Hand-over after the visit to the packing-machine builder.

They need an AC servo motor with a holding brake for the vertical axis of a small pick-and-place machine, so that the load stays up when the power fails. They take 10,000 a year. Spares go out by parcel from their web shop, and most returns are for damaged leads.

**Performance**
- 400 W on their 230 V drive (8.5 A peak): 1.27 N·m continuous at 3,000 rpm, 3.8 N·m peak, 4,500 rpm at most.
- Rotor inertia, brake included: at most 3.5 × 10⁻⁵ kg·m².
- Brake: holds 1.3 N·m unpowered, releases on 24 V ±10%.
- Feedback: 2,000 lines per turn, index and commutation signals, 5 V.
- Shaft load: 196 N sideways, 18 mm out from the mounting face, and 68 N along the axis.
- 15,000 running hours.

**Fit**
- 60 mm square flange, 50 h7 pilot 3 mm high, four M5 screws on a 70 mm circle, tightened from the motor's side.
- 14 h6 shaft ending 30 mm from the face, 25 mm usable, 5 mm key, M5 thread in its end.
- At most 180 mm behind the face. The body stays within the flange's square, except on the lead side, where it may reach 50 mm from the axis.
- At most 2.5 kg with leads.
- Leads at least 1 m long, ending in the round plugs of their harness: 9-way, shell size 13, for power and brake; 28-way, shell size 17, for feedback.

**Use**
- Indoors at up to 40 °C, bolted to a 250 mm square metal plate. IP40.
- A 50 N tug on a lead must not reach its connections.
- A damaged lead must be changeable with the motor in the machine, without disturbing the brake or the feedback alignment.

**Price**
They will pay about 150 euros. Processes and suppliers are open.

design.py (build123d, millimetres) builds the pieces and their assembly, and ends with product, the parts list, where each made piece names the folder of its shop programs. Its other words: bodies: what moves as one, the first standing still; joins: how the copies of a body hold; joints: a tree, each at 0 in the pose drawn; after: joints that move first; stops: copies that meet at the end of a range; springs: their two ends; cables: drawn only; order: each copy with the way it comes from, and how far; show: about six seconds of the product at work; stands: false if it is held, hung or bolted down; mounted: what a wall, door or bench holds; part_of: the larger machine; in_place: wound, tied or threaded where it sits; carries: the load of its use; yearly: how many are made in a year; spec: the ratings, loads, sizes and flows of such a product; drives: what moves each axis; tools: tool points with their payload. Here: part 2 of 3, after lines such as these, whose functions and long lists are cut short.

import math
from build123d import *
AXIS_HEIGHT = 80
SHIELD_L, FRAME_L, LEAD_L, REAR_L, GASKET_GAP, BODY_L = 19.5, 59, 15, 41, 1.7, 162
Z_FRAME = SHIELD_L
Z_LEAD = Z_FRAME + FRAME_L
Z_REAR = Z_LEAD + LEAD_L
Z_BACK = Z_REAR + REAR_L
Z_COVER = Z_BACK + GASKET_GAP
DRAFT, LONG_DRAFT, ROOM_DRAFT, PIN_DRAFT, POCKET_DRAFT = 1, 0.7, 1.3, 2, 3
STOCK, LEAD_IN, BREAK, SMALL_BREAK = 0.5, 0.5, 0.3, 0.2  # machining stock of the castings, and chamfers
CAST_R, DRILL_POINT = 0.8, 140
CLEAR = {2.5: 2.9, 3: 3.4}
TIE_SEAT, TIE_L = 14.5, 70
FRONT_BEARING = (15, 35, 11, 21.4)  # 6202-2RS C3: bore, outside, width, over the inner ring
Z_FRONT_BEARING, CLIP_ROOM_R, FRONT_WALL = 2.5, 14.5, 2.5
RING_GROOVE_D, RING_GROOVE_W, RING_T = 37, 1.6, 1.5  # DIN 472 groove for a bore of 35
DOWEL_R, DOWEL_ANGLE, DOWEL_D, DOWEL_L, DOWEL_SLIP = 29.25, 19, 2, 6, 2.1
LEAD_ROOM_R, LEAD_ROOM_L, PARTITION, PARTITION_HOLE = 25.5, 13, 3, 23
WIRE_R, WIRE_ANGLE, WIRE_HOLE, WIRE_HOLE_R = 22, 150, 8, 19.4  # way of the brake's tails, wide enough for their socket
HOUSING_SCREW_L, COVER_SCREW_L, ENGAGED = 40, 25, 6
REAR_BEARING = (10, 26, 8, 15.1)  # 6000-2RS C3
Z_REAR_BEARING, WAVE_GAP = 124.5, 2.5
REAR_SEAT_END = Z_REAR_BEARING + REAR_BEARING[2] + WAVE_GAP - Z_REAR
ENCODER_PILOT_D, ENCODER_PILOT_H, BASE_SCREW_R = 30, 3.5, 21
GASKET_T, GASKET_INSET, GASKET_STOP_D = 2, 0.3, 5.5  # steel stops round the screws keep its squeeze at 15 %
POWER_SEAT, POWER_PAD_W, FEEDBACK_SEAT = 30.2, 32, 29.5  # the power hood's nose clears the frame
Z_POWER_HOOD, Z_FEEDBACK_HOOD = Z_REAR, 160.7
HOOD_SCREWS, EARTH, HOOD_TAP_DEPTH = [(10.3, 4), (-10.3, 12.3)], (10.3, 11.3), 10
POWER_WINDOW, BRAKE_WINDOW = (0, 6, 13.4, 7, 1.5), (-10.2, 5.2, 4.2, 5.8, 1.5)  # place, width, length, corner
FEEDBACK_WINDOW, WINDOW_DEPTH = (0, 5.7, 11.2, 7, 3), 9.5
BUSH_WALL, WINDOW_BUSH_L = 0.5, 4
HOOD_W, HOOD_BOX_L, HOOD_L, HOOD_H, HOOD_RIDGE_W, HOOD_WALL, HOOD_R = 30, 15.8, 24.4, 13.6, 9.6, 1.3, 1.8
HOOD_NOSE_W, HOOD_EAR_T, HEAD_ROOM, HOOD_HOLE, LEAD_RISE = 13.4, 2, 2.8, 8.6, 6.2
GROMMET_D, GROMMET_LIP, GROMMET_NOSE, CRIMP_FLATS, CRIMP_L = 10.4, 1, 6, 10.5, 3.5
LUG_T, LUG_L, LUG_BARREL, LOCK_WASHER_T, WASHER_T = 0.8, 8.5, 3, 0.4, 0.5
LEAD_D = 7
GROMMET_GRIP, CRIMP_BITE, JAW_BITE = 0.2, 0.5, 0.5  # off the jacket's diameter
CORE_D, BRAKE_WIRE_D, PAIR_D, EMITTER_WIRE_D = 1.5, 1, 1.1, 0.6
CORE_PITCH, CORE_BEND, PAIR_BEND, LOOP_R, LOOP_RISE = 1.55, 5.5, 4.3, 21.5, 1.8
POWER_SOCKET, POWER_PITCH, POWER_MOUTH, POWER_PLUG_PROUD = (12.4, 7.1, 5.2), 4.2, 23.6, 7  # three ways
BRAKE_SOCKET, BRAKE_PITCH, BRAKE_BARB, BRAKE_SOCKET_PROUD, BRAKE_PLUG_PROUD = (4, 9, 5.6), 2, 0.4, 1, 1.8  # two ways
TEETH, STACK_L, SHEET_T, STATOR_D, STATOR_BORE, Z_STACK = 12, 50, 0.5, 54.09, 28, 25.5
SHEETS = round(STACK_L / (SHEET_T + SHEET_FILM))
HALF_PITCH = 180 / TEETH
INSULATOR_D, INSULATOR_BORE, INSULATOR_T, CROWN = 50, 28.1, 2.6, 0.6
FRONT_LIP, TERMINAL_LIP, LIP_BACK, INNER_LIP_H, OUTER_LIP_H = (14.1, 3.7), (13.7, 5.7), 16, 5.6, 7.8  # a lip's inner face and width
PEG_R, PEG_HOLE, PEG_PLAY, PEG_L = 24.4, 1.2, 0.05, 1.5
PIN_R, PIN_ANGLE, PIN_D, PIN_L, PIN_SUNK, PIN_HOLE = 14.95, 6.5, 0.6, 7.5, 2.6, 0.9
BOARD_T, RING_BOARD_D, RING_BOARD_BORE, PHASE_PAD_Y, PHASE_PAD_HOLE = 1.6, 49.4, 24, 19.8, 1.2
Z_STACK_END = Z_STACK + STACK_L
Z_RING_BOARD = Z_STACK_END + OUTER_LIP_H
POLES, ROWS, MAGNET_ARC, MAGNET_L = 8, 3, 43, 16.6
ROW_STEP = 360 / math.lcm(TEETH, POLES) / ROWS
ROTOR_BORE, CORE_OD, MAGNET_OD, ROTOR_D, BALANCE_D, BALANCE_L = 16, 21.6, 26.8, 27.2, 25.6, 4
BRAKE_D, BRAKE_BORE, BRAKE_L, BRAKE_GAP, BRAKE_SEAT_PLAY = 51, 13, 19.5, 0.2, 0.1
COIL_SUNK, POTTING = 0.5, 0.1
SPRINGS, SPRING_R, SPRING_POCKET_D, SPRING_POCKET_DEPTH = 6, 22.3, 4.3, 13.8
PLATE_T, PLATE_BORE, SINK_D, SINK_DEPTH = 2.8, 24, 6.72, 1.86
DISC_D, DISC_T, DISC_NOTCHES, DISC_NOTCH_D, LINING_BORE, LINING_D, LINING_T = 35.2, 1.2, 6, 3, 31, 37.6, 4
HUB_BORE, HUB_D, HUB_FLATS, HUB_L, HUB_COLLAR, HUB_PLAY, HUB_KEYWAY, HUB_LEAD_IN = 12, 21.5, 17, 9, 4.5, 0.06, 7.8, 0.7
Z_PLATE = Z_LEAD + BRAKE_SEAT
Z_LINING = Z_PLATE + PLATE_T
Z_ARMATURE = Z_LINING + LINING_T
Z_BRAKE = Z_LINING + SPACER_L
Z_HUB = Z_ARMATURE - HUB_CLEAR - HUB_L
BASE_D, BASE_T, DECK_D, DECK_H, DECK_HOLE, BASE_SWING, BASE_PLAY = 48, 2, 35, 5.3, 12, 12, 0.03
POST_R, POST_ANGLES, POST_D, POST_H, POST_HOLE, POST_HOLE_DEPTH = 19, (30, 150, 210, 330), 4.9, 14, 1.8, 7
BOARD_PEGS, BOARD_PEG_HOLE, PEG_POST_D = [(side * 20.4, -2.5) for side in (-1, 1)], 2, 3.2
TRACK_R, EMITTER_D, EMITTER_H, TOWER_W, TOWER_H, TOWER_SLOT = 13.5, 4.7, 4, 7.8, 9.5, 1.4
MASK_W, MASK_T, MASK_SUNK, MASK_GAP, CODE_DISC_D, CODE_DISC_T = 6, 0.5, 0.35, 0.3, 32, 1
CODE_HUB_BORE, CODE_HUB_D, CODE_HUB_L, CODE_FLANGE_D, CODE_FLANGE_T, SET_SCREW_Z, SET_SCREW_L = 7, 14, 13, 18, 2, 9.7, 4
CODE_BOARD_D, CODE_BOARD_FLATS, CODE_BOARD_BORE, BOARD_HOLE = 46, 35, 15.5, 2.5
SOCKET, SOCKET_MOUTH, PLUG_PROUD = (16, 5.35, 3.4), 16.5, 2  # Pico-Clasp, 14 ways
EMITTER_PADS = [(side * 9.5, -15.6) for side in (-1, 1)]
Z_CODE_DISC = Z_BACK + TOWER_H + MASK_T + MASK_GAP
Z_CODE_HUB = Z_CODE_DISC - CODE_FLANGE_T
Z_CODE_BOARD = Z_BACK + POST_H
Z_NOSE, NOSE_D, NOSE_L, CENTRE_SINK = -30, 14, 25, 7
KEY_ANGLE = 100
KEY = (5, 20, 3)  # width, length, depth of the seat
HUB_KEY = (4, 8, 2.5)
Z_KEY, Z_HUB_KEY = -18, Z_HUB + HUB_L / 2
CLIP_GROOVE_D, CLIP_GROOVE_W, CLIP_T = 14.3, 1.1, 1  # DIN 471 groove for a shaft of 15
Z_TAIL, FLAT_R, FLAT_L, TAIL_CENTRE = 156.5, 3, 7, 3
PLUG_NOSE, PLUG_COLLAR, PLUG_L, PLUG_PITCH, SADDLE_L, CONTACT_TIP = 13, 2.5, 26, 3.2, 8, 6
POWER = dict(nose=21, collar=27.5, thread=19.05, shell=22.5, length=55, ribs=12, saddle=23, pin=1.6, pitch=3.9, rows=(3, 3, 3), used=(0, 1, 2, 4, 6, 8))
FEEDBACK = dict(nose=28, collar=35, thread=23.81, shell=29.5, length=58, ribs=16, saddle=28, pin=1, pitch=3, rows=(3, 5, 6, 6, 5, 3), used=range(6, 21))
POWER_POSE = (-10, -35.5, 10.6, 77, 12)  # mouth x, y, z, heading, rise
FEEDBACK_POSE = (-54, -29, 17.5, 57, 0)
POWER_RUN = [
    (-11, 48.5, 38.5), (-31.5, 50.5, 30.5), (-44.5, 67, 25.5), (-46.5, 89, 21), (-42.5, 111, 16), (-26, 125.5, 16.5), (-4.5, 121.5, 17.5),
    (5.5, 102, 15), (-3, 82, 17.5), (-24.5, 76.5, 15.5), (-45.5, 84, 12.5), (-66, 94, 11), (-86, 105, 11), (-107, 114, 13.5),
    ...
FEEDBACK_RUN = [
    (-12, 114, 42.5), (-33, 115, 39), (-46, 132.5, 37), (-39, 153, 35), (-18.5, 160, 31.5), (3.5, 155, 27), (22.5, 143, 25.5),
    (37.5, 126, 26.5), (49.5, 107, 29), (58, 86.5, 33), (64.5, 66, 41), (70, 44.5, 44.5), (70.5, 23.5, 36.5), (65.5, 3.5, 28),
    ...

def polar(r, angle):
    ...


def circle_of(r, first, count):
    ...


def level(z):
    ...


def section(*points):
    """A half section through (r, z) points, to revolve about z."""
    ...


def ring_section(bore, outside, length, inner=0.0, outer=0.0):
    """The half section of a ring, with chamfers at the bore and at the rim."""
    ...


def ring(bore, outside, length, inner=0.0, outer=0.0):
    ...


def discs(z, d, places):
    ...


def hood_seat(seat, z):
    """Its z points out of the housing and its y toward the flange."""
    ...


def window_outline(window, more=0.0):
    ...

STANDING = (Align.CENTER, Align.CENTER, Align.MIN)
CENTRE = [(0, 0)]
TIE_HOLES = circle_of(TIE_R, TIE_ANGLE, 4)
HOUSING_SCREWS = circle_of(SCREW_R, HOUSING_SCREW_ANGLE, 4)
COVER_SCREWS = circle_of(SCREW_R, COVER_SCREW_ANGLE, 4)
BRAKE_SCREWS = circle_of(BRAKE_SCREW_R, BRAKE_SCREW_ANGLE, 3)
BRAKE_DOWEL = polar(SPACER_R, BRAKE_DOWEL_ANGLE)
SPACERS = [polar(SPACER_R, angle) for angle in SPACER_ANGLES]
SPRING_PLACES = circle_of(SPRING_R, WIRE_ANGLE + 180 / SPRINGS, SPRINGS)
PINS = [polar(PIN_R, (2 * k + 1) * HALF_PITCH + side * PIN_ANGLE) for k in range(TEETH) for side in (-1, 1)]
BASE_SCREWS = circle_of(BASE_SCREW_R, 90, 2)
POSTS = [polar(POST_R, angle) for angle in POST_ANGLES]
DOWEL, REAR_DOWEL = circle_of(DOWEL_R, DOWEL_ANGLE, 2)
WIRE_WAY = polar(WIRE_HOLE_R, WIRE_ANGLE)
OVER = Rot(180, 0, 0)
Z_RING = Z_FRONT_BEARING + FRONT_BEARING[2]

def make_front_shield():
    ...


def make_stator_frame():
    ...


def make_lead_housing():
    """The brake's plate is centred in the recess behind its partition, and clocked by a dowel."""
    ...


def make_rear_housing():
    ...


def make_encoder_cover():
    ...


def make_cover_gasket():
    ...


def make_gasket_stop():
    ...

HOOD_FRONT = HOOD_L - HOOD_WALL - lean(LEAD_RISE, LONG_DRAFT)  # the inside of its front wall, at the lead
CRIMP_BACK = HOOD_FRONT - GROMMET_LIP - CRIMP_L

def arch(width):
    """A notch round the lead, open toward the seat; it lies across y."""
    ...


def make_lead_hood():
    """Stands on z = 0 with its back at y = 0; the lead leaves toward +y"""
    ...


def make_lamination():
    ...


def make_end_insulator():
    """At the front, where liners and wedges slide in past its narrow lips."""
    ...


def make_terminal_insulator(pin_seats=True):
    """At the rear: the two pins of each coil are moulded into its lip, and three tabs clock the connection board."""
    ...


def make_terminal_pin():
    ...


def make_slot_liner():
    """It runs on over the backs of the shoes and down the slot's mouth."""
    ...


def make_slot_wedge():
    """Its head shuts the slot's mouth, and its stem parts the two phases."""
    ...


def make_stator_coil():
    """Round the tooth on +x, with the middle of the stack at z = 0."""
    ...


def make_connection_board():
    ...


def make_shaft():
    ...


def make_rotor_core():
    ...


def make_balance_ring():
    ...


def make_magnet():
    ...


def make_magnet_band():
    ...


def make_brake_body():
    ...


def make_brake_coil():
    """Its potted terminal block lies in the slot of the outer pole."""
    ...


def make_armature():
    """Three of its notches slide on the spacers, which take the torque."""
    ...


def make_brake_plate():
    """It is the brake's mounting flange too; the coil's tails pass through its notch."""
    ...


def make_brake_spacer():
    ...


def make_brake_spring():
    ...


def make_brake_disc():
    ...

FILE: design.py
def make_brake_lining(stock=0.0):
    """Round the disc, whose middle is at z = 0."""
    with BuildPart() as lining:
        add(Pos(0, 0, -LINING_T / 2 - stock) * ring(LINING_BORE, LINING_D, LINING_T + 2 * stock))
        add(Pos(0, 0, -DISC_T / 2) * make_brake_disc(), mode=Mode.SUBTRACT)
    return lining.part


def make_brake_hub():
    with BuildPart() as hub:
        revolve(ring_section(HUB_BORE, HUB_D, HUB_L, BREAK, LEAD_IN), Axis.Z)
        with BuildSketch(Plane.XZ.rotated((0, 0, 45))) as flat:  # each flat ends in a lead-in for the disc
            Polygon((HUB_FLATS / 2, HUB_COLLAR), (HUB_D, HUB_COLLAR), (HUB_D, HUB_L), (HUB_FLATS / 2 - HUB_LEAD_IN, HUB_L),
                    (HUB_FLATS / 2, HUB_L - HUB_LEAD_IN), align=None)
        for k in range(4):
            extrude(Rot(0, 0, 90 * k) * flat.sketch, HUB_D, both=True, mode=Mode.SUBTRACT)
        Box(HUB_KEYWAY, HUB_KEY[0], HUB_L, align=(Align.MIN, Align.CENTER, Align.MIN), mode=Mode.SUBTRACT)
    return hub.part


# ---------------------------------------------------------------- encoder
def encoder_base_moulding():
    emitter, fence = [(0, -TRACK_R)], TOWER_H + MASK_SUNK
    with BuildPart() as base:
        extrude(discs(0, BASE_D, CENTRE), BASE_T, taper=DRAFT)
        extrude(discs(BASE_T, DECK_D, CENTRE), DECK_H - BASE_T, taper=DRAFT)
        extrude(discs(BASE_T, POST_D, POSTS), POST_H - BASE_T, taper=DRAFT)
        extrude(discs(BASE_T, PEG_POST_D, BOARD_PEGS), POST_H - BASE_T, taper=DRAFT)
        extrude(discs(POST_H, BOARD_PEG_HOLE - PEG_PLAY, BOARD_PEGS), BOARD_T + LEAD_IN)  # pegs locate the sensor's board
        chamfer(base.edges().group_by(Axis.Z)[-1], BREAK)
        with BuildSketch(level(BASE_T)):
            with Locations(*emitter):
                RectangleRounded(TOWER_W, TOWER_W, CAST_R)
        extrude(amount=fence - BASE_T, taper=DRAFT / 2)
        with BuildSketch(level(fence)):  # the mask's pocket
            with Locations(*emitter):
                Rectangle(MASK_W + BASE_PLAY, MASK_W + BASE_PLAY)
        extrude(amount=-MASK_SUNK, mode=Mode.SUBTRACT)
        extrude(discs(0, ENCODER_PILOT_D - LEAD_IN, CENTRE), ENCODER_PILOT_H + 0.2, taper=DRAFT, mode=Mode.SUBTRACT)
        Hole(DECK_HOLE / 2)
        extrude(discs(POST_H, POST_HOLE, POSTS), -POST_HOLE_DEPTH, taper=DRAFT / 2, mode=Mode.SUBTRACT)
        extrude(discs(TOWER_H, EMITTER_D + 0.25, emitter), DECK_H - TOWER_H, taper=DRAFT, mode=Mode.SUBTRACT)
        with BuildSketch(level(fence)):  # the emitter's wires leave through this slot
            with Locations(*emitter):
                Rectangle(TOWER_W + 1, TOWER_SLOT)
        extrude(amount=DECK_H - fence, taper=DRAFT, mode=Mode.SUBTRACT)
        with BuildSketch():  # the base turns in these slots to align the commutation tracks with the magnets
            for angle in (90, 270):
                with BuildLine(mode=Mode.PRIVATE):
                    arc = CenterArc((0, 0), BASE_SCREW_R, angle - BASE_SWING / 2, BASE_SWING)
                SlotArc(arc, CLEAR[2.5])
        extrude(amount=BASE_T, dir=(0, 0, 1), mode=Mode.SUBTRACT)
    return base.part


BASE_BORE = [((ENCODER_PILOT_D + BASE_PLAY) / 2 + more, z) for more, z in ((BREAK, 0), (0, BREAK), (0, ENCODER_PILOT_H + 0.2))]


def make_encoder_base():
    """Bored to fit its pilot, so that the mask stays on the track when the base is turned."""
    with BuildPart() as base:
        add(encoder_base_moulding())
        revolve(section((0, 0), *BASE_BORE, (0, BASE_BORE[-1][1])), Axis.Z, mode=Mode.SUBTRACT)
    return base.part


CODE_HUB_PROFILE = [  # from the rear end to the disc's seat and over the flange
    (CODE_HUB_D / 2 - BREAK, CODE_HUB_L), (CODE_HUB_D / 2, CODE_HUB_L - BREAK), (CODE_HUB_D / 2, CODE_FLANGE_T),
    (CODE_FLANGE_D / 2, CODE_FLANGE_T), (CODE_FLANGE_D / 2, 0)]


def make_encoder_hub():
    bore = CODE_HUB_BORE / 2
    with BuildPart() as hub:
        revolve(section(*CODE_HUB_PROFILE, (bore + BREAK, 0), (bore, BREAK), (bore, CODE_HUB_L - BREAK), (bore + BREAK, CODE_HUB_L)), Axis.Z)
        with BuildSketch(Plane.YZ):
            with Locations((0, SET_SCREW_Z)):
                Circle(3 / 2)
        extrude(amount=CODE_HUB_D, mode=Mode.SUBTRACT)
    return hub.part


def make_code_disc():
    return ring(CODE_HUB_D + 0.1, CODE_DISC_D, CODE_DISC_T, inner=SMALL_BREAK)


def make_encoder_board():
    """The flats leave the base's screws in reach."""
    with BuildPart() as board:
        with BuildSketch():
            Circle(CODE_BOARD_D / 2)
            Rectangle(CODE_BOARD_D + 1, CODE_BOARD_FLATS, mode=Mode.INTERSECT)
            Circle(CODE_BOARD_BORE / 2, mode=Mode.SUBTRACT)
            for d, places in ((BOARD_HOLE, POSTS), (BOARD_PEG_HOLE, BOARD_PEGS)):
                with Locations(*places):
                    Circle(d / 2, mode=Mode.SUBTRACT)
        extrude(amount=BOARD_T)
    return board.part


# ---------------------------------------------------------------- bought parts
def block(length, width, height):
    with BuildPart() as piece:
        Box(length, width, height, align=STANDING)
    return piece.part


def make_mask():
    return block(MASK_W, MASK_W, MASK_T)


def make_sensor():
    return block(3.9, 4.9, 1.6)


def make_emitter():
    with BuildPart() as emitter:
        Cylinder(EMITTER_D / 2, EMITTER_H, align=STANDING)
        fillet(emitter.edges().sort_by(Axis.Z)[-1], 1.5)
    return emitter.part


def plug_nose(size):
    """What goes into a socket of that width, depth and height, with its polarising rib; the mouth is at y = 0."""
    width, depth, height = size
    with BuildPart() as nose:
        Box(width - 1.4, depth - 1.5, height - 1.4, align=(Align.CENTER, Align.MAX, Align.CENTER))
        with Locations((width / 6, 0, 0)):
            Box(0.8, depth - 1.5, height / 2 - 0.4, align=(Align.CENTER, Align.MAX, Align.MIN))
    return nose.part


def make_socket(size):
    with BuildPart() as socket:
        Box(*size, align=(Align.CENTER, Align.MAX, Align.CENTER))
        add(plug_nose(size), mode=Mode.SUBTRACT)
    return socket.part


def make_inner_plug(size, proud):
    width, _, height = size
    with BuildPart() as plug:
        add(plug_nose(size))
        Box(width - 0.8, proud, height - 0.2, align=(Align.CENTER, Align.MIN, Align.CENTER))
    return plug.part


def make_brake_socket():
    """It is pushed out through its window until two barbs spring over the seat."""
    width, depth, height = BRAKE_SOCKET
    with BuildPart() as socket:
        add(make_socket(BRAKE_SOCKET))
        fillet(socket.edges().filter_by(Axis.Y).sort_by(SortBy.LENGTH)[-4:], BRAKE_WINDOW[4])
        with BuildSketch():
            for side in (-1, 1):
                Polygon(*[(side * width / 2, 0), (side * width / 2, -BRAKE_SOCKET_PROUD), (side * (BRAKE_WINDOW[2] / 2 + BRAKE_BARB), -BRAKE_SOCKET_PROUD)][::side],
                        align=None)
        extrude(amount=1, both=True)
    return socket.part


def make_inner_ring(bore, outside, width, over_inner):
    return ring(bore, over_inner, width, inner=BREAK)


def make_outer_ring(bore, outside, width, over_inner):
    """With its balls and both seals."""
    with BuildPart() as outer:
        revolve(ring_section(over_inner + 0.5, outside, width, outer=BREAK), Axis.Z)
        for z, way in ((0, 1), (width, -1)):
            extrude(discs(z, outside + bore - over_inner, CENTRE), way * BREAK, mode=Mode.SUBTRACT)
    return outer.part


def make_circlip(bore, outside, thickness, lug_r):
    with BuildPart() as clip:
        with BuildSketch():
            Circle(outside / 2)
            Circle(bore / 2, mode=Mode.SUBTRACT)
            Rectangle(outside, bore / 4, align=(Align.MIN, Align.CENTER), mode=Mode.SUBTRACT)
            eye = bore / 8 + 1.4
            with Locations(*((math.sqrt(lug_r**2 - eye**2), side * eye) for side in (-1, 1))):
                Circle(1.6)
                Circle(0.8, mode=Mode.SUBTRACT)
        extrude(amount=thickness)
    return clip.part


def make_wave_washer():
    """Crest to crest: four turns of three and a half waves, 22 N/mm, 6.6 high when free; drawn 0.2 into what it presses."""
    strip, turns, halves, steps = 0.35, 4, 7, 6
    rise = (WAVE_GAP + 0.4 - strip) / turns
    crests = [(k // halves + k % 2) * rise + (-1) ** k * strip / 2 * (0 < k // halves + k % 2 < turns) * 1.1 for k in range(turns * halves)]
    heights = [a + (b - a) * (1 - math.cos(math.pi * n / steps)) / 2 for a, b in zip(crests, crests[1:]) for n in range(steps)]
    rims = [Edge.make_spline([(*polar(r, 360 * k / halves / steps), z - WAVE_GAP / 2 - 0.2) for k, z in enumerate(heights)], parameters=list(range(len(heights))))
            for r in (10.2, 12.7)]
    with BuildPart() as washer:
        add(Solid.extrude(Face.make_surface_from_curves(*rims), (0, 0, strip)))
    return washer.part


def make_key(width, length, depth):
    """Lies along z on the plane x = 0."""
    with BuildPart() as key:
        with BuildSketch(Plane.YZ):
            SlotOverall(length, width, rotation=90)
        extrude(amount=width)
    return key.part


def shank(d, length):
    return [(d / 2, 0.12 * d - length), (0.38 * d, -length), (0, -length)]


def hexagon(z, across):
    with BuildSketch(level(z)) as sketch:
        RegularPolygon(across / 2, 6, major_radius=False)
    return sketch.sketch


def make_cap_screw(length):
    """ISO 4762 M3."""
    with BuildPart() as screw:
        revolve(section((0, 3), (2.5, 3), (2.75, 2.7), (2.75, 0), (1.5, 0), *shank(3, length)), Axis.Z)
        extrude(hexagon(3, 2.5), -1.65, mode=Mode.SUBTRACT)
    return screw.part


def make_countersunk_screw(length):
    """ISO 10642 M3."""
    with BuildPart() as screw:
        revolve(section((0, 0), (SINK_D / 2, 0), (1.5, -SINK_DEPTH), *shank(3, length)), Axis.Z)
        extrude(hexagon(0, 2), -1.3, mode=Mode.SUBTRACT)
    return screw.part


def make_set_screw(length):
    """ISO 4026 M3."""
    with BuildPart() as screw:
        revolve(section((0, 0), (1.5, 0), *shank(3, length)), Axis.Z)
        extrude(hexagon(0, 1.5), -1.2, mode=Mode.SUBTRACT)
    return screw.part


def make_pan_screw(d, length, head, height, pointed=False):
    """ISO 7045, or a pointed screw for plastics."""
    tip = [(d / 2, 0.8 * d - length), (0.1 * d, -length), (0, -length)] if pointed else shank(d, length)
    with BuildPart() as screw:
        revolve(section((0, height), (head / 2, height), (head / 2, 0), (d / 2, 0), *tip), Axis.Z)
        fillet(screw.edges().filter_by(GeomType.CIRCLE).sort_by(Axis.Z)[-1], 0.6 * height)
        with BuildSketch(level(height)):
            Rectangle(head / 2, d / 5)
            Rectangle(d / 5, head / 2)
        extrude(amount=-0.55 * height, mode=Mode.SUBTRACT)
    return screw.part


def make_base_washer():
    return ring(2.7, 6, WASHER_T)


def make_earth_washer():
    return ring(3.2, 6, LOCK_WASHER_T)  # pressed flat, without its teeth


def make_dowel():
    with BuildPart() as dowel:
        Cylinder(DOWEL_D / 2, DOWEL_L, align=STANDING)
        chamfer(dowel.edges().filter_by(GeomType.CIRCLE), 0.2)
    return dowel.part


def make_earth_lug():
    """Ring terminal for M3; its barrel points to +y."""
    with BuildPart() as lug:
        with BuildSketch():
            Circle(2.8)
            Rectangle(2, LUG_L - 2, align=(Align.CENTER, Align.MIN))
            Circle(1.6, mode=Mode.SUBTRACT)
        extrude(amount=LUG_T)
        for d, depth, mode in ((LUG_BARREL, 4.5, Mode.ADD), (CORE_D, 3, Mode.SUBTRACT)):
            with BuildSketch(Plane.XZ.offset(-LUG_L)):
                with Locations((0, LUG_BARREL / 2 + 0.1)):
                    Circle(d / 2)
            extrude(amount=depth, mode=mode)
    return lug.part


def make_grommet():
    """Slides into the hood's notch, which its flat foot fills. Its groove starts at z = 0 and its nose points to +z."""
    bore, neck, lip = (LEAD_D - GROMMET_GRIP) / 2, HOOD_HOLE / 2, GROMMET_D / 2
    with BuildPart() as grommet:
        revolve(section((0, -GROMMET_LIP), (lip, -GROMMET_LIP), (lip, 0), (0, 0)), Axis.Z)
        extrude(Pos(0, LEAD_RISE) * Rot(90, 0, 0) * arch(HOOD_HOLE), HOOD_WALL, dir=(0, 0, 1))
        revolve(section((0, HOOD_WALL), (lip, HOOD_WALL), (lip, HOOD_WALL + GROMMET_LIP), (neck, GROMMET_NOSE), (0, GROMMET_NOSE)), Axis.Z)
        Hole(bore)
    return grommet.part


def make_window_bush():
    with BuildPart() as bush:
        extrude(window_outline(FEEDBACK_WINDOW), -WINDOW_BUSH_L)
        extrude(window_outline(FEEDBACK_WINDOW, BUSH_WALL), BUSH_WALL)
        extrude(window_outline(FEEDBACK_WINDOW, -BUSH_WALL), WINDOW_BUSH_L, both=True, mode=Mode.SUBTRACT)
    return bush.part


def make_bush(hole, length):
    """Lines a hole from z = 0 down."""
    bore, rim = hole / 2 - BUSH_WALL, hole / 2 + 0.7
    with BuildPart() as bush:
        revolve(section((bore + BREAK, BUSH_WALL), (rim, BUSH_WALL), (rim, 0), (hole / 2, 0), (hole / 2, SMALL_BREAK - length),
                        (hole / 2 - SMALL_BREAK, -length), (bore, -length), (bore, BUSH_WALL - BREAK)), Axis.Z)
    return bush.part


def make_crimp_ring():
    """As crimped: a hexagon that bites into the jacket."""
    with BuildPart() as ferrule:
        with BuildSketch():
            RegularPolygon(CRIMP_FLATS / 2, 6, major_radius=False, rotation=30)
            Circle((LEAD_D - CRIMP_BITE) / 2, mode=Mode.SUBTRACT)
        extrude(amount=CRIMP_L)
    return ferrule.part


def contact_places(plug):
    pitch, rows = plug["pitch"], plug["rows"]
    return [((k - (count - 1) / 2) * pitch, (row - (len(rows) - 1) / 2) * pitch) for row, count in enumerate(rows) for k in range(count)]


def used_contacts(plug):
    return [contact_places(plug)[k] for k in plug["used"]]


def saddle_screws(plug):
    return [(side * (plug["saddle"] / 2 - 3.2), plug["length"] - SADDLE_L / 2) for side in (-1, 1)]


def make_plug_body(plug):
    """Its mouth is at z = 0."""
    crest, collar, back = plug["nose"] / 2, plug["collar"] / 2, PLUG_NOSE + PLUG_COLLAR
    root = crest - 0.9
    # the coupling thread is drawn as rings
    turns = [(r, PLUG_PITCH * k + z) for k in range(4) for r, z in ((root, 0), (crest, 0.4), (crest, 1.3), (root, 1.8))]
    with BuildPart() as body:
        revolve(section((0, PLUG_NOSE), (root - 1.4, PLUG_NOSE), (root - 1.4, 0), *turns, (root, PLUG_NOSE), (collar - 0.6, PLUG_NOSE), (collar, PLUG_NOSE + 0.6),
                        (collar, back - 0.6), (collar - 0.6, back), (plug["thread"] / 2, back), (plug["thread"] / 2, PLUG_L), (0, PLUG_L)), Axis.Z)
        with BuildSketch(level(1)):  # polarising key
            with Locations((0, root - 1.6)):
                Rectangle(2, 1.6)
        extrude(amount=PLUG_NOSE)
        extrude(discs(PLUG_NOSE, plug["pin"], contact_places(plug)), PLUG_L - PLUG_NOSE, mode=Mode.SUBTRACT)
    return body.part


def make_plug_shell(plug):
    """Ribbed nut, barrel and the lower jaw of the cable clamp."""
    r, start, end = plug["shell"] / 2, PLUG_NOSE + PLUG_COLLAR, plug["length"] - SADDLE_L
    with BuildPart() as shell:
        revolve(section((plug["thread"] / 2, start), (r, start), (r, end - 6), (r - 3.5, end), (LEAD_D / 2 + 0.5, end), (LEAD_D / 2 + 0.5, end - 2),
                        (r - 5, end - 2), (plug["thread"] / 2, end - 7)), Axis.Z)
        extrude(discs(start + 1, 2.4, circle_of(r - 0.1, 180 / plug["ribs"], plug["ribs"])), 14)
        with Locations((0, 0, end)):
            Box(plug["saddle"], LEAD_D, SADDLE_L, align=(Align.CENTER, Align.MAX, Align.MIN))
        fillet(shell.edges().filter_by(Axis.Y).group_by(Axis.Z)[-1], 2.5)
        extrude(discs(end, LEAD_D - JAW_BITE, CENTRE), SADDLE_L, mode=Mode.SUBTRACT)
        with BuildSketch(Plane.XZ):
            with Locations(*saddle_screws(plug)):
                Circle(1.15)
        extrude(amount=LEAD_D, mode=Mode.SUBTRACT)
    return shell.part


def make_plug_saddle(plug):
    """The upper jaw of the cable clamp."""
    with BuildPart() as saddle:
        with BuildSketch(level(plug["length"] - SADDLE_L + 0.3)):
            Circle(LEAD_D / 2 + 3)
            Rectangle(plug["saddle"], 6)
            Circle((LEAD_D - JAW_BITE) / 2, mode=Mode.SUBTRACT)
            split(bisect_by=Plane.XZ, keep=Keep.BOTTOM)
        extrude(amount=SADDLE_L - 0.3)
        fillet(saddle.edges().filter_by(Axis.Y).group_by(Axis.Z)[-1], 2.5)
        with BuildSketch(Plane.XZ):
            with Locations(*saddle_screws(plug)):
                Circle(1.55)
        extrude(amount=-LEAD_D, mode=Mode.SUBTRACT)
    return saddle.part


def make_contact(plug):
    with BuildPart() as contact:
        Cylinder(plug["pin"] / 2, PLUG_L - CONTACT_TIP, align=STANDING)
        chamfer(contact.edges().sort_by(Axis.Z)[0], BREAK)
    return contact.part


# ---------------------------------------------------------------- places
MOTOR = Location((0, 0, AXIS_HEIGHT), (-90, 0, 0))
ROTOR = MOTOR * Rot(0, 0, KEY_ANGLE)
ENCODER = MOTOR * Rot(0, 0, 180)  # its socket faces away from the lead
HOODS = POWER_HOOD, FEEDBACK_HOOD = MOTOR * hood_seat(POWER_SEAT, Z_POWER_HOOD), MOTOR * hood_seat(FEEDBACK_SEAT, Z_FEEDBACK_HOOD)
GROMMET = Pos(0, HOOD_FRONT, LEAD_RISE) * Rot(-90, 0, 0)
LUG = Pos(*EARTH) * Rot(0, 0, 90)
POWER_INLET = MOTOR * Pos(0, POWER_MOUTH, Z_RING_BOARD + BOARD_T + POWER_SOCKET[2] / 2)
BRAKE_INLET = POWER_HOOD * Pos(*BRAKE_WINDOW[:2], BRAKE_SOCKET_PROUD) * Rot(90, 0, 0)


def at(z, place=(0, 0)):
    return MOTOR * Pos(*place, z)


def on_shaft(z, x=0.0):
    return ROTOR * Pos(x, 0, z)


def lying(x, y, z, heading, rise):
    return Pos(x, y, z) * Rot(0, 0, heading + 90) * Rot(90 - rise, 0, 0)


POWER_PLUG, FEEDBACK_PLUG = lying(*POWER_POSE), lying(*FEEDBACK_POSE)
PLUGS = [(POWER_PLUG, POWER), (FEEDBACK_PLUG, FEEDBACK)]
Z_SOCKET = Z_CODE_BOARD + BOARD_T + SOCKET[2] / 2

if __name__ == "__main__":
    lamination, liner, wedge, coil, pin = make_lamination(), make_slot_liner(), make_slot_wedge(), make_stator_coil(), make_terminal_pin()
    magnet, balance_ring, spacer, spring, dowel = make_magnet(), make_balance_ring(), make_brake_spacer(), make_brake_spring(), make_dowel()
    hood, small_screw = make_lead_hood(), make_pan_screw(2.5, 6, 5, 2.1)
    assembly = Compound(children=[
        at(0) * make_front_shield(),  # Front shield-1
        at(Z_FRAME) * make_stator_frame(),  # Stator frame-1
        at(Z_LEAD) * make_lead_housing(),  # Lead housing-1
        at(Z_REAR) * make_rear_housing(),  # Rear housing-1
        at(Z_BACK - (GASKET_T - GASKET_GAP) / 2) * make_cover_gasket(),  # Cover gasket-1
        *[at(Z_BACK, place) * make_gasket_stop() for place in COVER_SCREWS],  # Gasket stop
        at(Z_COVER) * make_encoder_cover(),  # Encoder cover-1
        *[at(z - DOWEL_L / 2, place) * dowel for z, place in ((Z_FRAME, DOWEL), (Z_LEAD, DOWEL), (Z_REAR, REAR_DOWEL), (Z_PLATE, BRAKE_DOWEL))],  # Dowel
        *[at(TIE_SEAT, place) * OVER * make_cap_screw(TIE_L) for place in TIE_HOLES],  # Tie screw
        *[at(Z_REAR + HOUSING_SCREW_L - ENGAGED, place) * make_cap_screw(HOUSING_SCREW_L) for place in HOUSING_SCREWS],  # Housing screw
        *[at(Z_BACK + COVER_SCREW_L - ENGAGED, place) * make_cap_screw(COVER_SCREW_L) for place in COVER_SCREWS],  # Cover screw

        *[at(Z_STACK + k * STACK_L / SHEETS) * lamination for k in range(SHEETS)],  # Lamination
        at(Z_STACK) * OVER * make_end_insulator(),  # End insulator-1
        at(Z_STACK_END) * make_terminal_insulator(),  # Terminal insulator-1
        *[at(Z_STACK_END + INNER_LIP_H - PIN_SUNK, place) * pin for place in PINS],  # Terminal pin
        *[at(Z_STACK - INSULATOR_T) * Rot(0, 0, 2 * k * HALF_PITCH) * liner for k in range(TEETH)],  # Slot liner
        *[at(Z_STACK + STACK_L / 2) * Rot(0, 0, (2 * k + 1) * HALF_PITCH) * coil for k in range(TEETH)],  # Stator coil
        *[at(Z_STACK - INSULATOR_T) * Rot(0, 0, 2 * k * HALF_PITCH) * wedge for k in range(TEETH)],  # Slot wedge
        at(Z_RING_BOARD) * make_connection_board(),  # Connection board-1
        POWER_INLET * make_socket(POWER_SOCKET),  # Phase socket-1

        on_shaft(0) * make_shaft(),  # Shaft-1
        on_shaft(Z_KEY, NOSE_D / 2 - KEY[2]) * make_key(*KEY),  # Shaft key-1
        on_shaft(Z_STACK) * make_rotor_core(),  # Rotor core-1
        *[on_shaft(z) * balance_ring for z in (Z_STACK - BALANCE_L, Z_STACK_END)],  # Balance ring
        *[on_shaft(Z_STACK + row * STACK_L / ROWS) * Rot(0, 0, 360 * k / POLES + row * ROW_STEP) * magnet for row in range(ROWS) for k in range(POLES)],  # Rotor magnet
        on_shaft(Z_STACK) * make_magnet_band(),  # Magnet band-1
        on_shaft(Z_FRONT_BEARING) * make_inner_ring(*FRONT_BEARING),  # Front bearing inner-1
        at(Z_FRONT_BEARING) * make_outer_ring(*FRONT_BEARING),  # Front bearing outer-1
        on_shaft(Z_FRONT_BEARING - CLIP_T) * make_circlip(CLIP_GROOVE_D, 18.2, CLIP_T, 9.1),  # Shaft circlip-1
        at(Z_RING) * make_circlip(32, RING_GROOVE_D, RING_T, 16.2),  # Bore circlip-1
        on_shaft(Z_REAR_BEARING) * make_inner_ring(*REAR_BEARING),  # Rear bearing inner-1
        at(Z_REAR_BEARING) * make_outer_ring(*REAR_BEARING),  # Rear bearing outer-1
        at(Z_REAR + REAR_SEAT_END - WAVE_GAP / 2) * make_wave_washer(),  # Wave washer-1

        at(Z_BRAKE) * make_brake_body(),  # Brake body-1
        at(Z_BRAKE) * make_brake_coil(),  # Brake coil-1
        *[at(Z_BRAKE - BRAKE_GAP, place) * spring for place in SPRING_PLACES],  # Brake spring
        *[at(Z_LINING, place) * spacer for place in SPACERS],  # Brake spacer
        at(Z_ARMATURE) * make_armature(),  # Armature-1
        on_shaft(Z_LINING + (LINING_T - DISC_T) / 2) * make_brake_disc(),  # Brake disc-1
        on_shaft(Z_LINING + LINING_T / 2) * make_brake_lining(),  # Brake lining-1
        on_shaft(Z_HUB) * make_brake_hub(),  # Brake hub-1
        on_shaft(Z_HUB_KEY, HUB_BORE / 2 - HUB_KEY[2]) * make_key(*HUB_KEY),  # Hub key-1
        at(Z_PLATE) * make_brake_plate(),  # Brake plate-1
        *[at(Z_PLATE, place) * OVER * make_countersunk_screw(16) for place in SPACERS],  # Plate screw
        *[at(Z_PLATE - PARTITION, place) * OVER * make_cap_screw(6) for place in BRAKE_SCREWS],  # Brake screw
        BRAKE_INLET * make_brake_socket(),  # Brake socket-1

        ENCODER * Pos(0, 0, Z_BACK) * make_encoder_base(),  # Encoder base-1
        *[at(Z_BACK + BASE_T, place) * make_base_washer() for place in BASE_SCREWS],  # Base washer
        *[at(Z_BACK + BASE_T + WASHER_T, place) * small_screw for place in BASE_SCREWS],  # Base screw
        ENCODER * Pos(0, -TRACK_R, Z_BACK + DECK_H) * make_emitter(),  # Emitter-1
        ENCODER * Pos(0, -TRACK_R, Z_BACK + TOWER_H) * make_mask(),  # Mask-1

        on_shaft(Z_CODE_HUB) * make_encoder_hub(),  # Encoder hub-1
        on_shaft(Z_CODE_DISC) * make_code_disc(),  # Code disc-1
        on_shaft(Z_CODE_HUB + SET_SCREW_Z, FLAT_R + SET_SCREW_L) * Rot(0, 90, 0) * make_set_screw(SET_SCREW_L),  # Set screw-1
        ENCODER * Pos(0, 0, Z_CODE_BOARD) * make_encoder_board(),  # Encoder board-1
        ENCODER * Pos(0, -TRACK_R, Z_CODE_BOARD) * OVER * make_sensor(),  # Photo sensor-1
        ENCODER * Pos(0, SOCKET_MOUTH, Z_SOCKET) * make_socket(SOCKET),  # Board socket-1
        ENCODER * Pos(0, SOCKET_MOUTH, Z_SOCKET) * make_inner_plug(SOCKET, PLUG_PROUD),  # Board plug-1
        *[at(Z_CODE_BOARD + BOARD_T, place) * make_pan_screw(2.2, 6.5, 4.2, 1.8, True) for place in POSTS],  # Board screw

        POWER_INLET * make_inner_plug(POWER_SOCKET, POWER_PLUG_PROUD),  # Phase plug-1
        BRAKE_INLET * make_inner_plug(BRAKE_SOCKET, BRAKE_PLUG_PROUD),  # Brake plug-1
        *[place * LUG * make_earth_lug() for place in HOODS],  # Earth lug
        *[place * Pos(*EARTH, LUG_T) * make_earth_washer() for place in HOODS],  # Earth washer
        *[place * Pos(*EARTH, LUG_T + LOCK_WASHER_T) * make_pan_screw(3, 6, 5.6, 2.4) for place in HOODS],  # Earth screw
        at(Z_PLATE - PARTITION, WIRE_WAY) * OVER * make_bush(WIRE_HOLE, PARTITION - SMALL_BREAK),  # Wire bush-1
        FEEDBACK_HOOD * make_window_bush(),  # Window bush-1
        *[place * hood for place in HOODS],  # Lead hood
        *[place * Pos(*screw, HOOD_EAR_T) * small_screw for place in HOODS for screw in HOOD_SCREWS],  # Hood screw
        *[place * GROMMET * make_grommet() for place in HOODS],  # Grommet
        *[place * GROMMET * Pos(0, 0, -GROMMET_LIP - CRIMP_L) * make_crimp_ring() for place in HOODS],  # Lead clamp
        POWER_PLUG * make_plug_body(POWER),  # Power plug-1
        POWER_PLUG * make_plug_shell(POWER),  # Power plug shell-1
        POWER_PLUG * make_plug_saddle(POWER),  # Power plug saddle-1
        *[POWER_PLUG * Pos(*place, CONTACT_TIP) * make_contact(POWER) for place in used_contacts(POWER)],  # Power contact
        FEEDBACK_PLUG * make_plug_body(FEEDBACK),  # Feedback plug-1
        FEEDBACK_PLUG * make_plug_shell(FEEDBACK),  # Feedback plug shell-1
        FEEDBACK_PLUG * make_plug_saddle(FEEDBACK),  # Feedback plug saddle-1
        *[FEEDBACK_PLUG * Pos(*place, CONTACT_TIP) * make_contact(FEEDBACK) for place in used_contacts(FEEDBACK)],  # Feedback contact
        *[place * Pos(x, 3, z) * Rot(-90, 0, 0) * make_pan_screw(2.9, 9.5, 5.5, 2.4, True) for place, plug in PLUGS for x, z in saddle_screws(plug)],  # Saddle screw
    ])


# ---------------------------------------------------------------- wiring
FRONT, REAR, UP, DOWN = [0, -1, 0], [0, 1, 0], [0, 0, 1], [0, 0, -1]
JACKET_END = CRIMP_BACK - 0.5


def spot(place, point):
    return [round(v, 3) for v in (place * Pos(*point)).position]


def way(place, direction):
    return [round(v, 5) for v in ((place * Pos(*direction)).position - place.position).normalized()]


def via(place, point, direction):
    return ["frame", spot(place, point), way(place, direction)]


def wire(d, colour, place, *stations):
    return {"d": d, "finish": f"{colour} plastic", "through": [via(place, *station) for station in stations]}


def lead(finish, hood, run, place, plug):
    """From the crimp ring in the hood, round the coil under the motor, to the plug's clamp."""
    start = [via(hood * GROMMET, (0, 0, z), (0, 0, 1)) for z in (JACKET_END - HOOD_FRONT, GROMMET_NOSE)]
    end = [via(place, (0, 0, plug["length"] + z), (0, 0, -1)) for z in (2, -SADDLE_L - 2)]
    points = [Vector(p) for p in (start[-1][1], *run, end[0][1])]
    coil = [via(Location(p), (0, 0, 0), b - a) for a, p, b in zip(points, points[1:], points[2:])]
    return {"d": LEAD_D, "finish": finish, "through": start + coil + end}


def out_of_jacket(x, higher):
    return (x, JACKET_END, LEAD_RISE + higher), (0, -1, 0)


def phase_core(k, colour):
    """From the jacket down into the phase plug."""
    y, top = POWER_WINDOW[1], POWER_MOUTH + POWER_PLUG_PROUD - POWER_SEAT
    return wire(CORE_D, colour, POWER_HOOD, out_of_jacket(k * CORE_PITCH, 0), ((0.75 * k * POWER_PITCH, y + CORE_BEND, LEAD_RISE - 0.1), (0.25 * k, -1, -0.05)),
                ((k * POWER_PITCH, y, top), (0, 0, -1)))


def earth_core(hood, colour):
    """Under the other cores to the lug's barrel."""
    cable = wire(CORE_D, colour, hood, out_of_jacket(-1.6, -1.6))
    cable["through"] += [via(hood * LUG, (0, y, LUG_BARREL / 2 + 0.1), (0, -1, 0)) for y in (LUG_L, LUG_L - 3)]
    return cable


def brake_core(side):
    """Over the phase cores to the brake plug."""
    x, y = BRAKE_WINDOW[0], BRAKE_WINDOW[1] + side * BRAKE_PITCH / 2
    return wire(BRAKE_WIRE_D, "yellow", POWER_HOOD, out_of_jacket(-0.6 * side, 1.9), ((-2 - 0.6 * side, 10, LEAD_RISE + 2.3), (-0.3, -1, 0)),
                ((x + 4.2, y + 0.3, LEAD_RISE + 1.6), (-1, -0.35, -0.3)), ((x, y, BRAKE_SOCKET_PROUD + BRAKE_PLUG_PROUD), (0, 0, -1)))


def brake_tail(side):
    """From the brake socket, through the partition's bush and the notches of plate and armature, to the coil."""
    cable = wire(BRAKE_WIRE_D, "yellow", BRAKE_INLET, ((0, -BRAKE_SOCKET[1], side * BRAKE_PITCH / 2), (0, -1, 0)))
    place = MOTOR * Rot(0, 0, WIRE_ANGLE)
    cable["through"] += [via(place, (WIRE_R - 1.8, -5.2 + 0.5 * side, Z_POWER_HOOD - BRAKE_WINDOW[1] - 1 + 0.6 * side), (0.3, 1, 0))]
    cable["through"] += [via(place, (WIRE_R, -side * apart, z), (0, 0, 1)) for apart, z in ((0.6, Z_PLATE - PARTITION), (0.6, Z_LINING), (1.8, Z_BRAKE + COIL_SUNK))]
    return cable


def signal_pair(k, colour):
    """Half a turn along the cover's wall gives the slack to lift the cover and pull the plug."""
    row, side, x, x_plug = 0.55 * (-1) ** k, 1 if k > 0 else -1, 0.7 * k, PAIR_D * (k - 1)
    y, z_loop = FEEDBACK_WINDOW[1] - row, Z_SOCKET + LOOP_RISE + PAIR_D * abs(k)
    z_window = Z_FEEDBACK_HOOD - y
    # a twisted pair is drawn as one wire
    cable = wire(PAIR_D, colour, FEEDBACK_HOOD, out_of_jacket(x, row + 0.5), ((x, y + PAIR_BEND + row, LEAD_RISE + row + 0.5), (0, -1, 0)),
                 ((x, y, LEAD_RISE + 0.5 - PAIR_BEND), (0, 0, -1)), ((x, y, -WINDOW_BUSH_L), (0, 0, -1)))
    cable["through"] += [via(MOTOR, *station) for station in (
        ((x + side * PAIR_BEND, LOOP_R - 1.5, z_window + 0.3 * (z_loop - z_window)), (side, -0.3, 0)),
        ((side * LOOP_R, 0, z_loop), (0, -1, 0)),
        ((*polar(LOOP_R, 45 * side - 90), z_loop), (-0.7 * side, -1, 0)),
        ((x_plug + side * PAIR_BEND, -SOCKET_MOUTH - PLUG_PROUD - PAIR_BEND, Z_SOCKET + 0.3 * (z_loop - Z_SOCKET)), (-side, 0, -0.25)),
        ((x_plug, -SOCKET_MOUTH - PLUG_PROUD, Z_SOCKET), (0, 1, 0)))]
    return cable


def emitter_wire(pad, colour):
    side, z = math.copysign(1, pad[0]), Z_BACK + DECK_H + 0.8
    return wire(EMITTER_WIRE_D, colour, ENCODER, ((side * EMITTER_D / 2, -TRACK_R, z), (side, 0, 0)), ((side * TOWER_W / 2, -TRACK_R, z), (side, 0, 0)),
                ((*pad, Z_CODE_DISC), (0, 0, 1)), ((*pad, Z_CODE_BOARD), (0, 0, 1)))


def plug_cores(place, plug, d):
    """Inside the shell the cores fan out from the jacket to their contacts."""
    squeeze = (d + 0.05) / plug["pitch"]
    return [wire(d, "grey", place, ((x * squeeze, y * squeeze, plug["length"] - SADDLE_L - 2), (0, 0, -1)), ((x, y, PLUG_L), (0, 0, -1)))
            for x, y in used_contacts(plug)]


# ---------------------------------------------------------------- product
def copies(name, count):
    return [f"{name}-{k + 1}" for k in range(count)]


def put(names, come_from=None, travel=0):
    step = {"put": [names] if isinstance(names, str) else names}
    return step | {"from": come_from, "travel": travel} if come_from else step


def made(folder, material, finish):
    return {"folder": folder, "material": material, "finish": finish}


def bought(name, material, finish, grams, **more):
    return {"bought": name, "material": material, "finish": finish, "grams": grams, **more}


def plug_pieces(name, plug, size, rating, grams):
    thread = {"d": plug["thread"], "pitch": 1.27, "from": [0, 0, PLUG_NOSE + PLUG_COLLAR], "to": [0, 0, PLUG_L]}
    clamp = f"CPC cable clamp, shell size {size[:2]}"
    return {
        f"{name} plug": bought(f"CPC {size} circular supply plug, {rating}", "PA6-GF30", "black plastic", grams[0], threads=[thread | {"male": True}]),
        f"{name} plug shell": bought(clamp, "PA6-GF30", "black plastic", grams[1], threads=[thread | {"male": False}]),
        f"{name} plug saddle": bought(clamp, "PA6-GF30", "black plastic", 1),
        f"{name} contact": bought(f"CPC crimp pin contact {plug['pin']} mm", "brass", "gold", grams[2]),
    }


def plug_steps(name, place, plug, screws):
    back, top = way(place, (0, 0, 1)), way(place, (0, 1, 0))
    return [{"group": f"{name} plug".lower(), "steps": [
        put(f"{name} plug-1"), put(copies(f"{name} contact", len(plug["used"])), back, 25), put(f"{name} plug shell-1", back, 20),
        put(f"{name} plug saddle-1", top, 20), put(screws, top, 20)]}, put(f"@{name} plug".lower(), way(place, (0, 0, -1))[:2] + [0], 80)]


LAMINATIONS, LINERS, COILS, WEDGES = copies("Lamination", SHEETS), copies("Slot liner", TEETH), copies("Stator coil", TEETH), copies("Slot wedge", TEETH)
TERMINALS, MAGNETS = copies("Terminal pin", len(PINS)), copies("Rotor magnet", ROWS * POLES)
KEY_SIDE = way(ROTOR, (1, 0, 0))
BLACK = "#1a2120 paint"

product = {
    "name": "AC servo motor, 60 mm flange, 400 W, with brake",
    "yearly": 10000,
    "pieces": {
        "Front shield": made("front_shield", "aluminium A380", "aluminium"),
        "Stator frame": made("stator_frame", "aluminium 6063-T6", BLACK),
        "Lead housing": made("lead_housing", "aluminium A380", BLACK),
        "Rear housing": made("rear_housing", "aluminium A380", BLACK),
        "Encoder cover": made("encoder_cover", "aluminium A380", BLACK),
        "Cover gasket": made("cover_gasket", "rubber NBR", "black rubber"),
        "Gasket stop": made("gasket_stop", "stainless steel 303", "stainless steel"),
        "Lead hood": made("lead_hood", "PBT-GF30 V0", "black plastic"),
        "Lamination": made("lamination", "electrical steel M400-50A", "steel"),
        "End insulator": made("end_insulator", "PPS-GF40", "#e8e0c8 plastic"),
        "Terminal insulator": made("terminal_insulator", "PPS-GF40", "#e8e0c8 plastic"),
        "Connection board": made("connection_board", "FR4", "green plastic"),
        "Shaft": made("shaft", "steel C45", "steel"),
        "Rotor core": made("rotor_core", "alloy steel 42CrMo4", "steel"),
        "Balance ring": made("balance_ring", "brass C360", "brass"),
        "Brake body": made("brake_body", "free-cutting steel 11SMnPb30", "zinc steel"),
        "Armature": made("armature", "steel DC01", "zinc steel"),
        "Brake plate": made("brake_plate", "steel DC01", "zinc steel"),
        "Brake spacer": made("brake_spacer", "stainless steel 303", "stainless steel"),
        "Brake spring": made("brake_spring", "spring steel", "steel"),
        "Brake disc": made("brake_disc", "stainless steel 304", "stainless steel"),
        "Brake lining": made("brake_lining", "bakelite", "#5a4632 plastic"),  # phenolic friction compound
        "Brake hub": made("brake_hub", "alloy steel 42CrMo4", "blackened steel"),
        "Encoder base": made("encoder_base", "PBT-GF30", "black plastic"),
        "Encoder hub": made("encoder_hub", "aluminium 6061-T6", "aluminium"),
        "Encoder board": made("encoder_board", "FR4", "green plastic"),
        # of coils, liners and band the maker buys only the wire, paper and tape, and winds or folds them in house
        "Stator coil": bought("enamelled copper wire 0.53 mm, grade 1, class F, 50 turns wound on the tooth", "copper", "copper", 12.7),
        "Slot liner": bought("aramid insulating paper 0.2 mm, creased", "paper", "#efe6d0 plastic", 0.25, flexible=True),
        "Slot wedge": bought("polyester-glass slot wedge, T section, class F", "glass fibre", "#d8c890 plastic", 0.6),
        "Terminal pin": bought("tinned bobbin pin 0.6 x 7.5", "brass", "tin", 0.02),
        "Rotor magnet": bought("NdFeB arc magnet N42SH, 2.6 x 16.6, magnetised in parallel", "neodymium", "nickel", 2.9),
        "Magnet band": bought("resin-impregnated glass banding tape 0.2 mm", "glass fibre", "#c8b878 plastic", 1.6),
        "Brake coil": bought("brake coil 24 V 10 W, 1480 turns of enamelled copper wire 0.236 mm, potted", "copper", "copper", 60),
        # both bearings are sealed, with C3 clearance for their k5 journals
        "Front bearing inner": {"bought": "BEARING 6202"},
        "Front bearing outer": {"bought": "BEARING 6202"},
        "Rear bearing inner": {"bought": "BEARING 6000"},
        "Rear bearing outer": {"bought": "BEARING 6000"},
        "Shaft circlip": bought("circlip DIN 471 15x1", "spring steel", "blackened steel", 0.7, flexible=True),
        "Bore circlip": bought("circlip JV 35x1.5 for a DIN 472 groove", "spring steel", "blackened steel", 3, flexible=True),
        "Wave washer": bought("crest-to-crest wave spring washer for a 26 mm bearing, strip 0.35, 90 N at 2.5 mm", "spring steel", "blackened steel", 2, flexible=True),
        "Shaft key": bought("parallel key DIN 6885 A 5x5x20", "steel C45", "steel", 3.7),
        "Hub key": bought("parallel key DIN 6885 A 4x4x8", "steel C45", "steel", 0.9),
        "Code disc": bought("glass code disc 32 mm, 2000 lines, index and 8-pole commutation tracks", "glass", "clear", 1.6),
        "Mask": bought("glass reticle for the code disc", "glass", "clear", 0.05),
        "Emitter": bought("infrared LED with lens, 850 nm, 20 mA, rated to 125 C", "glass", "clear", 0.2),
        "Photo sensor": bought("six-channel photo sensor chip 5 V, clear SO-8, rated to 125 C", "epoxy", "dark grey plastic", 0.1),
        "Board socket": bought("Molex Pico-Clasp 202396-1407 connector, rated to 105 C", "PA6", "#eee8d8 plastic", 0.4),
        "Board plug": bought("Molex Pico-Clasp 501330-1400 keyed connector with crimp contacts, rated to 105 C", "PA6", "white plastic", 0.3),
        "Phase socket": bought("keyed side-entry board connector, 3 ways at 4.2 mm, 300 V 10 A, rated to 125 C", "PPS-GF40", "#eee8d8 plastic", 0.8),
        "Phase plug": bought("keyed latching connector with crimp contacts, 3 ways at 4.2 mm, 300 V 10 A, rated to 125 C", "PPS-GF40", "white plastic", 1),
        "Brake socket": bought("keyed snap-in panel connector with crimp contacts, 2 ways at 2 mm, 24 V 3 A, rated to 125 C", "PA6", "#eee8d8 plastic", 0.2),
        "Brake plug": bought("keyed latching connector with crimp contacts, 2 ways at 2 mm, 24 V 3 A, rated to 125 C", "PA6", "white plastic", 0.15),
        "Earth lug": bought("ring terminal M3, earth", "copper", "tin", 0.4),
        "Grommet": bought("slide-in sleeved grommet for a 7 mm cable", "rubber NBR", "black rubber", 0.4),
        "Window bush": bought("oval open grommet 11.2 x 7", "rubber NBR", "black rubber", 0.1),
        "Wire bush": bought("open grommet for an 8 mm hole", "rubber NBR", "black rubber", 0.06),
        "Lead clamp": bought("strain relief ferrule for a 7 mm cable, hexagon crimped", "brass", "brass", 1.8),
        **plug_pieces("Power", POWER, "13-9", "230 V 10 A and 24 V", (8, 10, 0.35)),
        **plug_pieces("Feedback", FEEDBACK, "17-28", "5 V and signals", (12, 14, 0.14)),
        "Dowel": {"bought": f"ISO2338 {DOWEL_D}x{DOWEL_L}"},
        "Base washer": {"bought": "ISO7089 M2.5"},
        "Earth washer": bought("serrated lock washer DIN 6798 A3.2", "spring steel", "zinc steel", 0.06),
        # every screw in metal but the earth screws is set with thread locker, which has no join of its own
        "Tie screw": {"bought": f"ISO4762 M3x{TIE_L}", "finish": "blackened steel"},
        "Housing screw": {"bought": f"ISO4762 M3x{HOUSING_SCREW_L}", "finish": "blackened steel"},
        "Cover screw": {"bought": f"ISO4762 M3x{COVER_SCREW_L}", "finish": "blackened steel"},
        "Brake screw": {"bought": "ISO4762 M3x6"},
        "Plate screw": {"bought": "ISO10642 M3x16"},
        "Base screw": {"bought": "ISO7045 M2.5x6"},
        "Hood screw": {"bought": "ISO7045 M2.5x6"},
        "Earth screw": {"bought": "ISO7045 M3x6"},
        "Set screw": {"bought": f"ISO4026 M3x{SET_SCREW_L}"},
        "Board screw": {"bought": "TAPPING 2.2x6.5"},
        "Saddle screw": {"bought": "TAPPING 2.9x9.5"},
    },
    "bodies": {
        "frame": ["Front shield-1"],
        # the lined disc floats on the hub's square, and backs 0.1 off the plate when the brake lifts
        "rotor": ["Shaft-1", "Shaft key-1", "Rotor core-1", *copies("Balance ring", 2), *MAGNETS, "Magnet band-1", "Front bearing inner-1",
                  "Rear bearing inner-1", "Shaft circlip-1", "Hub key-1", "Brake hub-1", "Brake disc-1", "Brake lining-1",
                  "Encoder hub-1", "Code disc-1", "Set screw-1"],
        "armature": ["Armature-1"],
    },
    "joins": [
        *[[a, b, "glue"] for a, b in zip(LAMINATIONS, LAMINATIONS[1:])],
        *[[sheet, "Stator frame-1", "press"] for sheet in LAMINATIONS],  # shrunk in, as the rotor core is shrunk on
        ["End insulator-1", LAMINATIONS[0], "glue"],  # the wound stator is varnished as one
        ["Terminal insulator-1", LAMINATIONS[-1], "glue"],
        *[[liner, "End insulator-1", "glue"] for liner in LINERS],
        *[[coil, liner, "glue"] for coil, liner in zip(COILS, LINERS)],
        *[[wedge, liner, "glue"] for wedge, liner in zip(WEDGES, LINERS)],
        *[["Terminal insulator-1", pin, "overmould"] for pin in TERMINALS],
        *[[pin, other, "solder"] for k, pin in enumerate(TERMINALS) for other in (COILS[k // 2], "Connection board-1")],
        ["Connection board-1", "Terminal insulator-1", "glue"],  # set in resin, which isn't drawn
        ["Phase socket-1", "Connection board-1", "solder"],
        # dowels m6, keys in P9 seats and rubber bushes are drawn at their nominal sizes
        ["Dowel-1", "Front shield-1", "press"],
        *[[dowel, "Lead housing-1", "press"] for dowel in copies("Dowel", 4)[1:]],
        *[[name, "Shaft-1", "press"] for name in ("Rotor core-1", "Balance ring-1", "Balance ring-2", "Front bearing inner-1", "Rear bearing inner-1",
                                                  "Brake hub-1", "Shaft key-1", "Hub key-1")],
        *[[magnet, "Rotor core-1", "glue"] for magnet in MAGNETS],
        ["Magnet band-1", MAGNETS[0], "glue"],
        ["Shaft circlip-1", "Shaft-1", "snap"],
        ["Bore circlip-1", "Front shield-1", "snap"],
        ["Brake coil-1", "Brake body-1", "glue"],
        ["Brake lining-1", "Brake disc-1", "overmould"],
        ["Code disc-1", "Encoder hub-1", "glue"],
        ["Emitter-1", "Encoder base-1", "glue"],
        ["Mask-1", "Encoder base-1", "glue"],
        ["Photo sensor-1", "Encoder board-1", "solder"],
        ["Board socket-1", "Encoder board-1", "solder"],
        *[[f"{name} plug-1", f"{name} socket-1", "press"] for name in ("Board", "Phase", "Brake")],  # their latches aren't drawn
        ["Brake socket-1", "Lead housing-1", "snap"],
        ["Wire bush-1", "Lead housing-1", "press"],
        ["Window bush-1", "Encoder cover-1", "press"],
        *[[contact, f"{name} plug-1", "press"] for name, plug in (("Power", POWER), ("Feedback", FEEDBACK))
          for contact in copies(f"{name} contact", len(plug["used"]))],
    ],
    "joints": [
        {"name": "shaft", "type": "hinge", "on": "frame", "moves": "rotor", "at": spot(MOTOR, (0, 0, 0)), "axis": FRONT, "after": {"brake": BRAKE_GAP}},
        {"name": "brake", "type": "slide", "on": "frame", "moves": "armature", "at": spot(MOTOR, (0, 0, Z_ARMATURE)), "axis": REAR, "range": [0, BRAKE_GAP]},
    ],
    "stops": [
        {"joint": "brake", "at": 0, "between": ["Armature-1", "Brake lining-1"]},
        {"joint": "brake", "at": BRAKE_GAP, "between": ["Armature-1", "Brake body-1"]},
    ],
    "springs": [{"copy": name, "from": ["frame", spot(MOTOR, (*place, Z_BRAKE + SPRING_POCKET_DEPTH))],
                 "to": ["armature", spot(MOTOR, (*place, Z_BRAKE - BRAKE_GAP))]} for name, place in zip(copies("Brake spring", SPRINGS), SPRING_PLACES)],
    "drives": [{"joint": "shaft", "by": [COILS[0], MAGNETS[0]], "rated": 1.27, "peak": 3.8, "speed": 4500 * 6, "brake": True}],
    "tools": [{"on": "Shaft-1", "at": spot(MOTOR, (0, 0, Z_KEY)), "payload_kg": 20}],
    # Rails, all fused in the drive's cabinet, where the stop button cuts the first and the third so that the brake falls in:
    #   U, V, W   inverter, 230 V class, 2.7 A rms, 8.5 A peak: power plug, black lead (0.75 mm2), phase plug, connection board, twelve coils in star
    #   earth     power plug, black lead, lug on the bare seat of the lead housing
    #   24 V      brake relay with suppressor, 0.42 A: power plug, black lead, brake plug and socket, two yellow tails, brake coil
    #   5 V       drive's encoder supply, 0.25 A: feedback plug, olive lead, board plug, encoder board, two wires to the emitter
    #   screen    drive's frame ground: fifteenth contact of the feedback plug, braid of the olive lead, sleeved tail, lug on the bare seat of the cover
    "cables": [
        lead("#121513 plastic", POWER_HOOD, POWER_RUN, POWER_PLUG, POWER),
        lead("#34352a plastic", FEEDBACK_HOOD, FEEDBACK_RUN, FEEDBACK_PLUG, FEEDBACK),
        *[phase_core(k - 1, colour) for k, colour in enumerate(("red", "white", "black"))],
        earth_core(POWER_HOOD, "green"),
        *[part(side) for part in (brake_core, brake_tail) for side in (-1, 1)],
        *[signal_pair(k - 3, colour) for k, colour in enumerate(("blue", "green", "yellow", "red", "brown", "grey", "white"))],
        earth_core(FEEDBACK_HOOD, "black"),
        *[emitter_wire(pad, colour) for pad, colour in zip(EMITTER_PADS, ("black", "red"))],
        *plug_cores(POWER_PLUG, POWER, CORE_D),
        *plug_cores(FEEDBACK_PLUG, FEEDBACK, 0.8),
    ],
    "order": [
        {"group": "pinned insulator", "steps": [put("Terminal insulator-1"), put(TERMINALS, REAR, 10)]},
        {"group": "connection board", "steps": [put("Connection board-1"), put("Phase socket-1", REAR, 10)]},
        {"group": "stator", "steps": [
            put(LAMINATIONS[0]),
            *[put(sheet, REAR, 5) for sheet in LAMINATIONS[1:]],
            put("End insulator-1", FRONT, 10),
            put("@pinned insulator", REAR, 10),
            put(LINERS, FRONT, 65),
            {"put": COILS, "in_place": "wound"},
            put(WEDGES, FRONT, 65),
            put("@connection board", REAR, 10)]},
        {"group": "framed stator", "steps": [put("Stator frame-1"), put("@stator", REAR, 70)]},
        {"group": "rotor", "steps": [
            put("Shaft-1"),
            put("Balance ring-1", REAR, 140),
            put("Rotor core-1", REAR, 140),
            *[put(MAGNETS[row * POLES:(row + 1) * POLES], REAR, 140) for row in range(ROWS)],
            put("Balance ring-2", REAR, 90),
            {"put": ["Magnet band-1"], "in_place": "wound"},
            put(["Front bearing inner-1", "Front bearing outer-1"], FRONT, 50),
            put("Shaft circlip-1", FRONT, 40),
            put("Hub key-1", KEY_SIDE, 20),
            put("Brake hub-1", REAR, 70)]},
        {"group": "lined disc", "steps": [put("Brake disc-1"), put("Brake lining-1", REAR, 5)]},  # moulded on
        # The brake is closed on a square mandrel in the body's bore, which centres the disc; its gap and torque are tried on the bench.
        {"group": "brake", "steps": [
            put("Brake body-1"),
            put("Brake coil-1", FRONT, 20),
            put(copies("Brake spring", SPRINGS), FRONT, 20),
            put("Armature-1", FRONT, 15),
            put(copies("Brake spacer", 3), FRONT, 15),
            put("@lined disc", FRONT, 15),
            put("Brake plate-1", FRONT, 10),
            put(copies("Plate screw", 3), FRONT, 25)]},
        {"group": "lead housing", "steps": [
            put("Lead housing-1"), put("Dowel-2", FRONT, 10), put(["Dowel-3", "Dowel-4"], REAR, 10), put("Wire bush-1", FRONT, 20),
            put("@brake", REAR, 10), put(copies("Brake screw", 3), FRONT, 25), put("Brake socket-1", UP, 12)]},
        {"group": "encoder base", "steps": [put("Encoder base-1"), put("Emitter-1", REAR, 15), put("Mask-1", REAR, 15)]},
        {"group": "code wheel", "steps": [put("Encoder hub-1"), put("Code disc-1", REAR, 15)]},
        put("Front shield-1"),
        put("Dowel-1", REAR, 10),
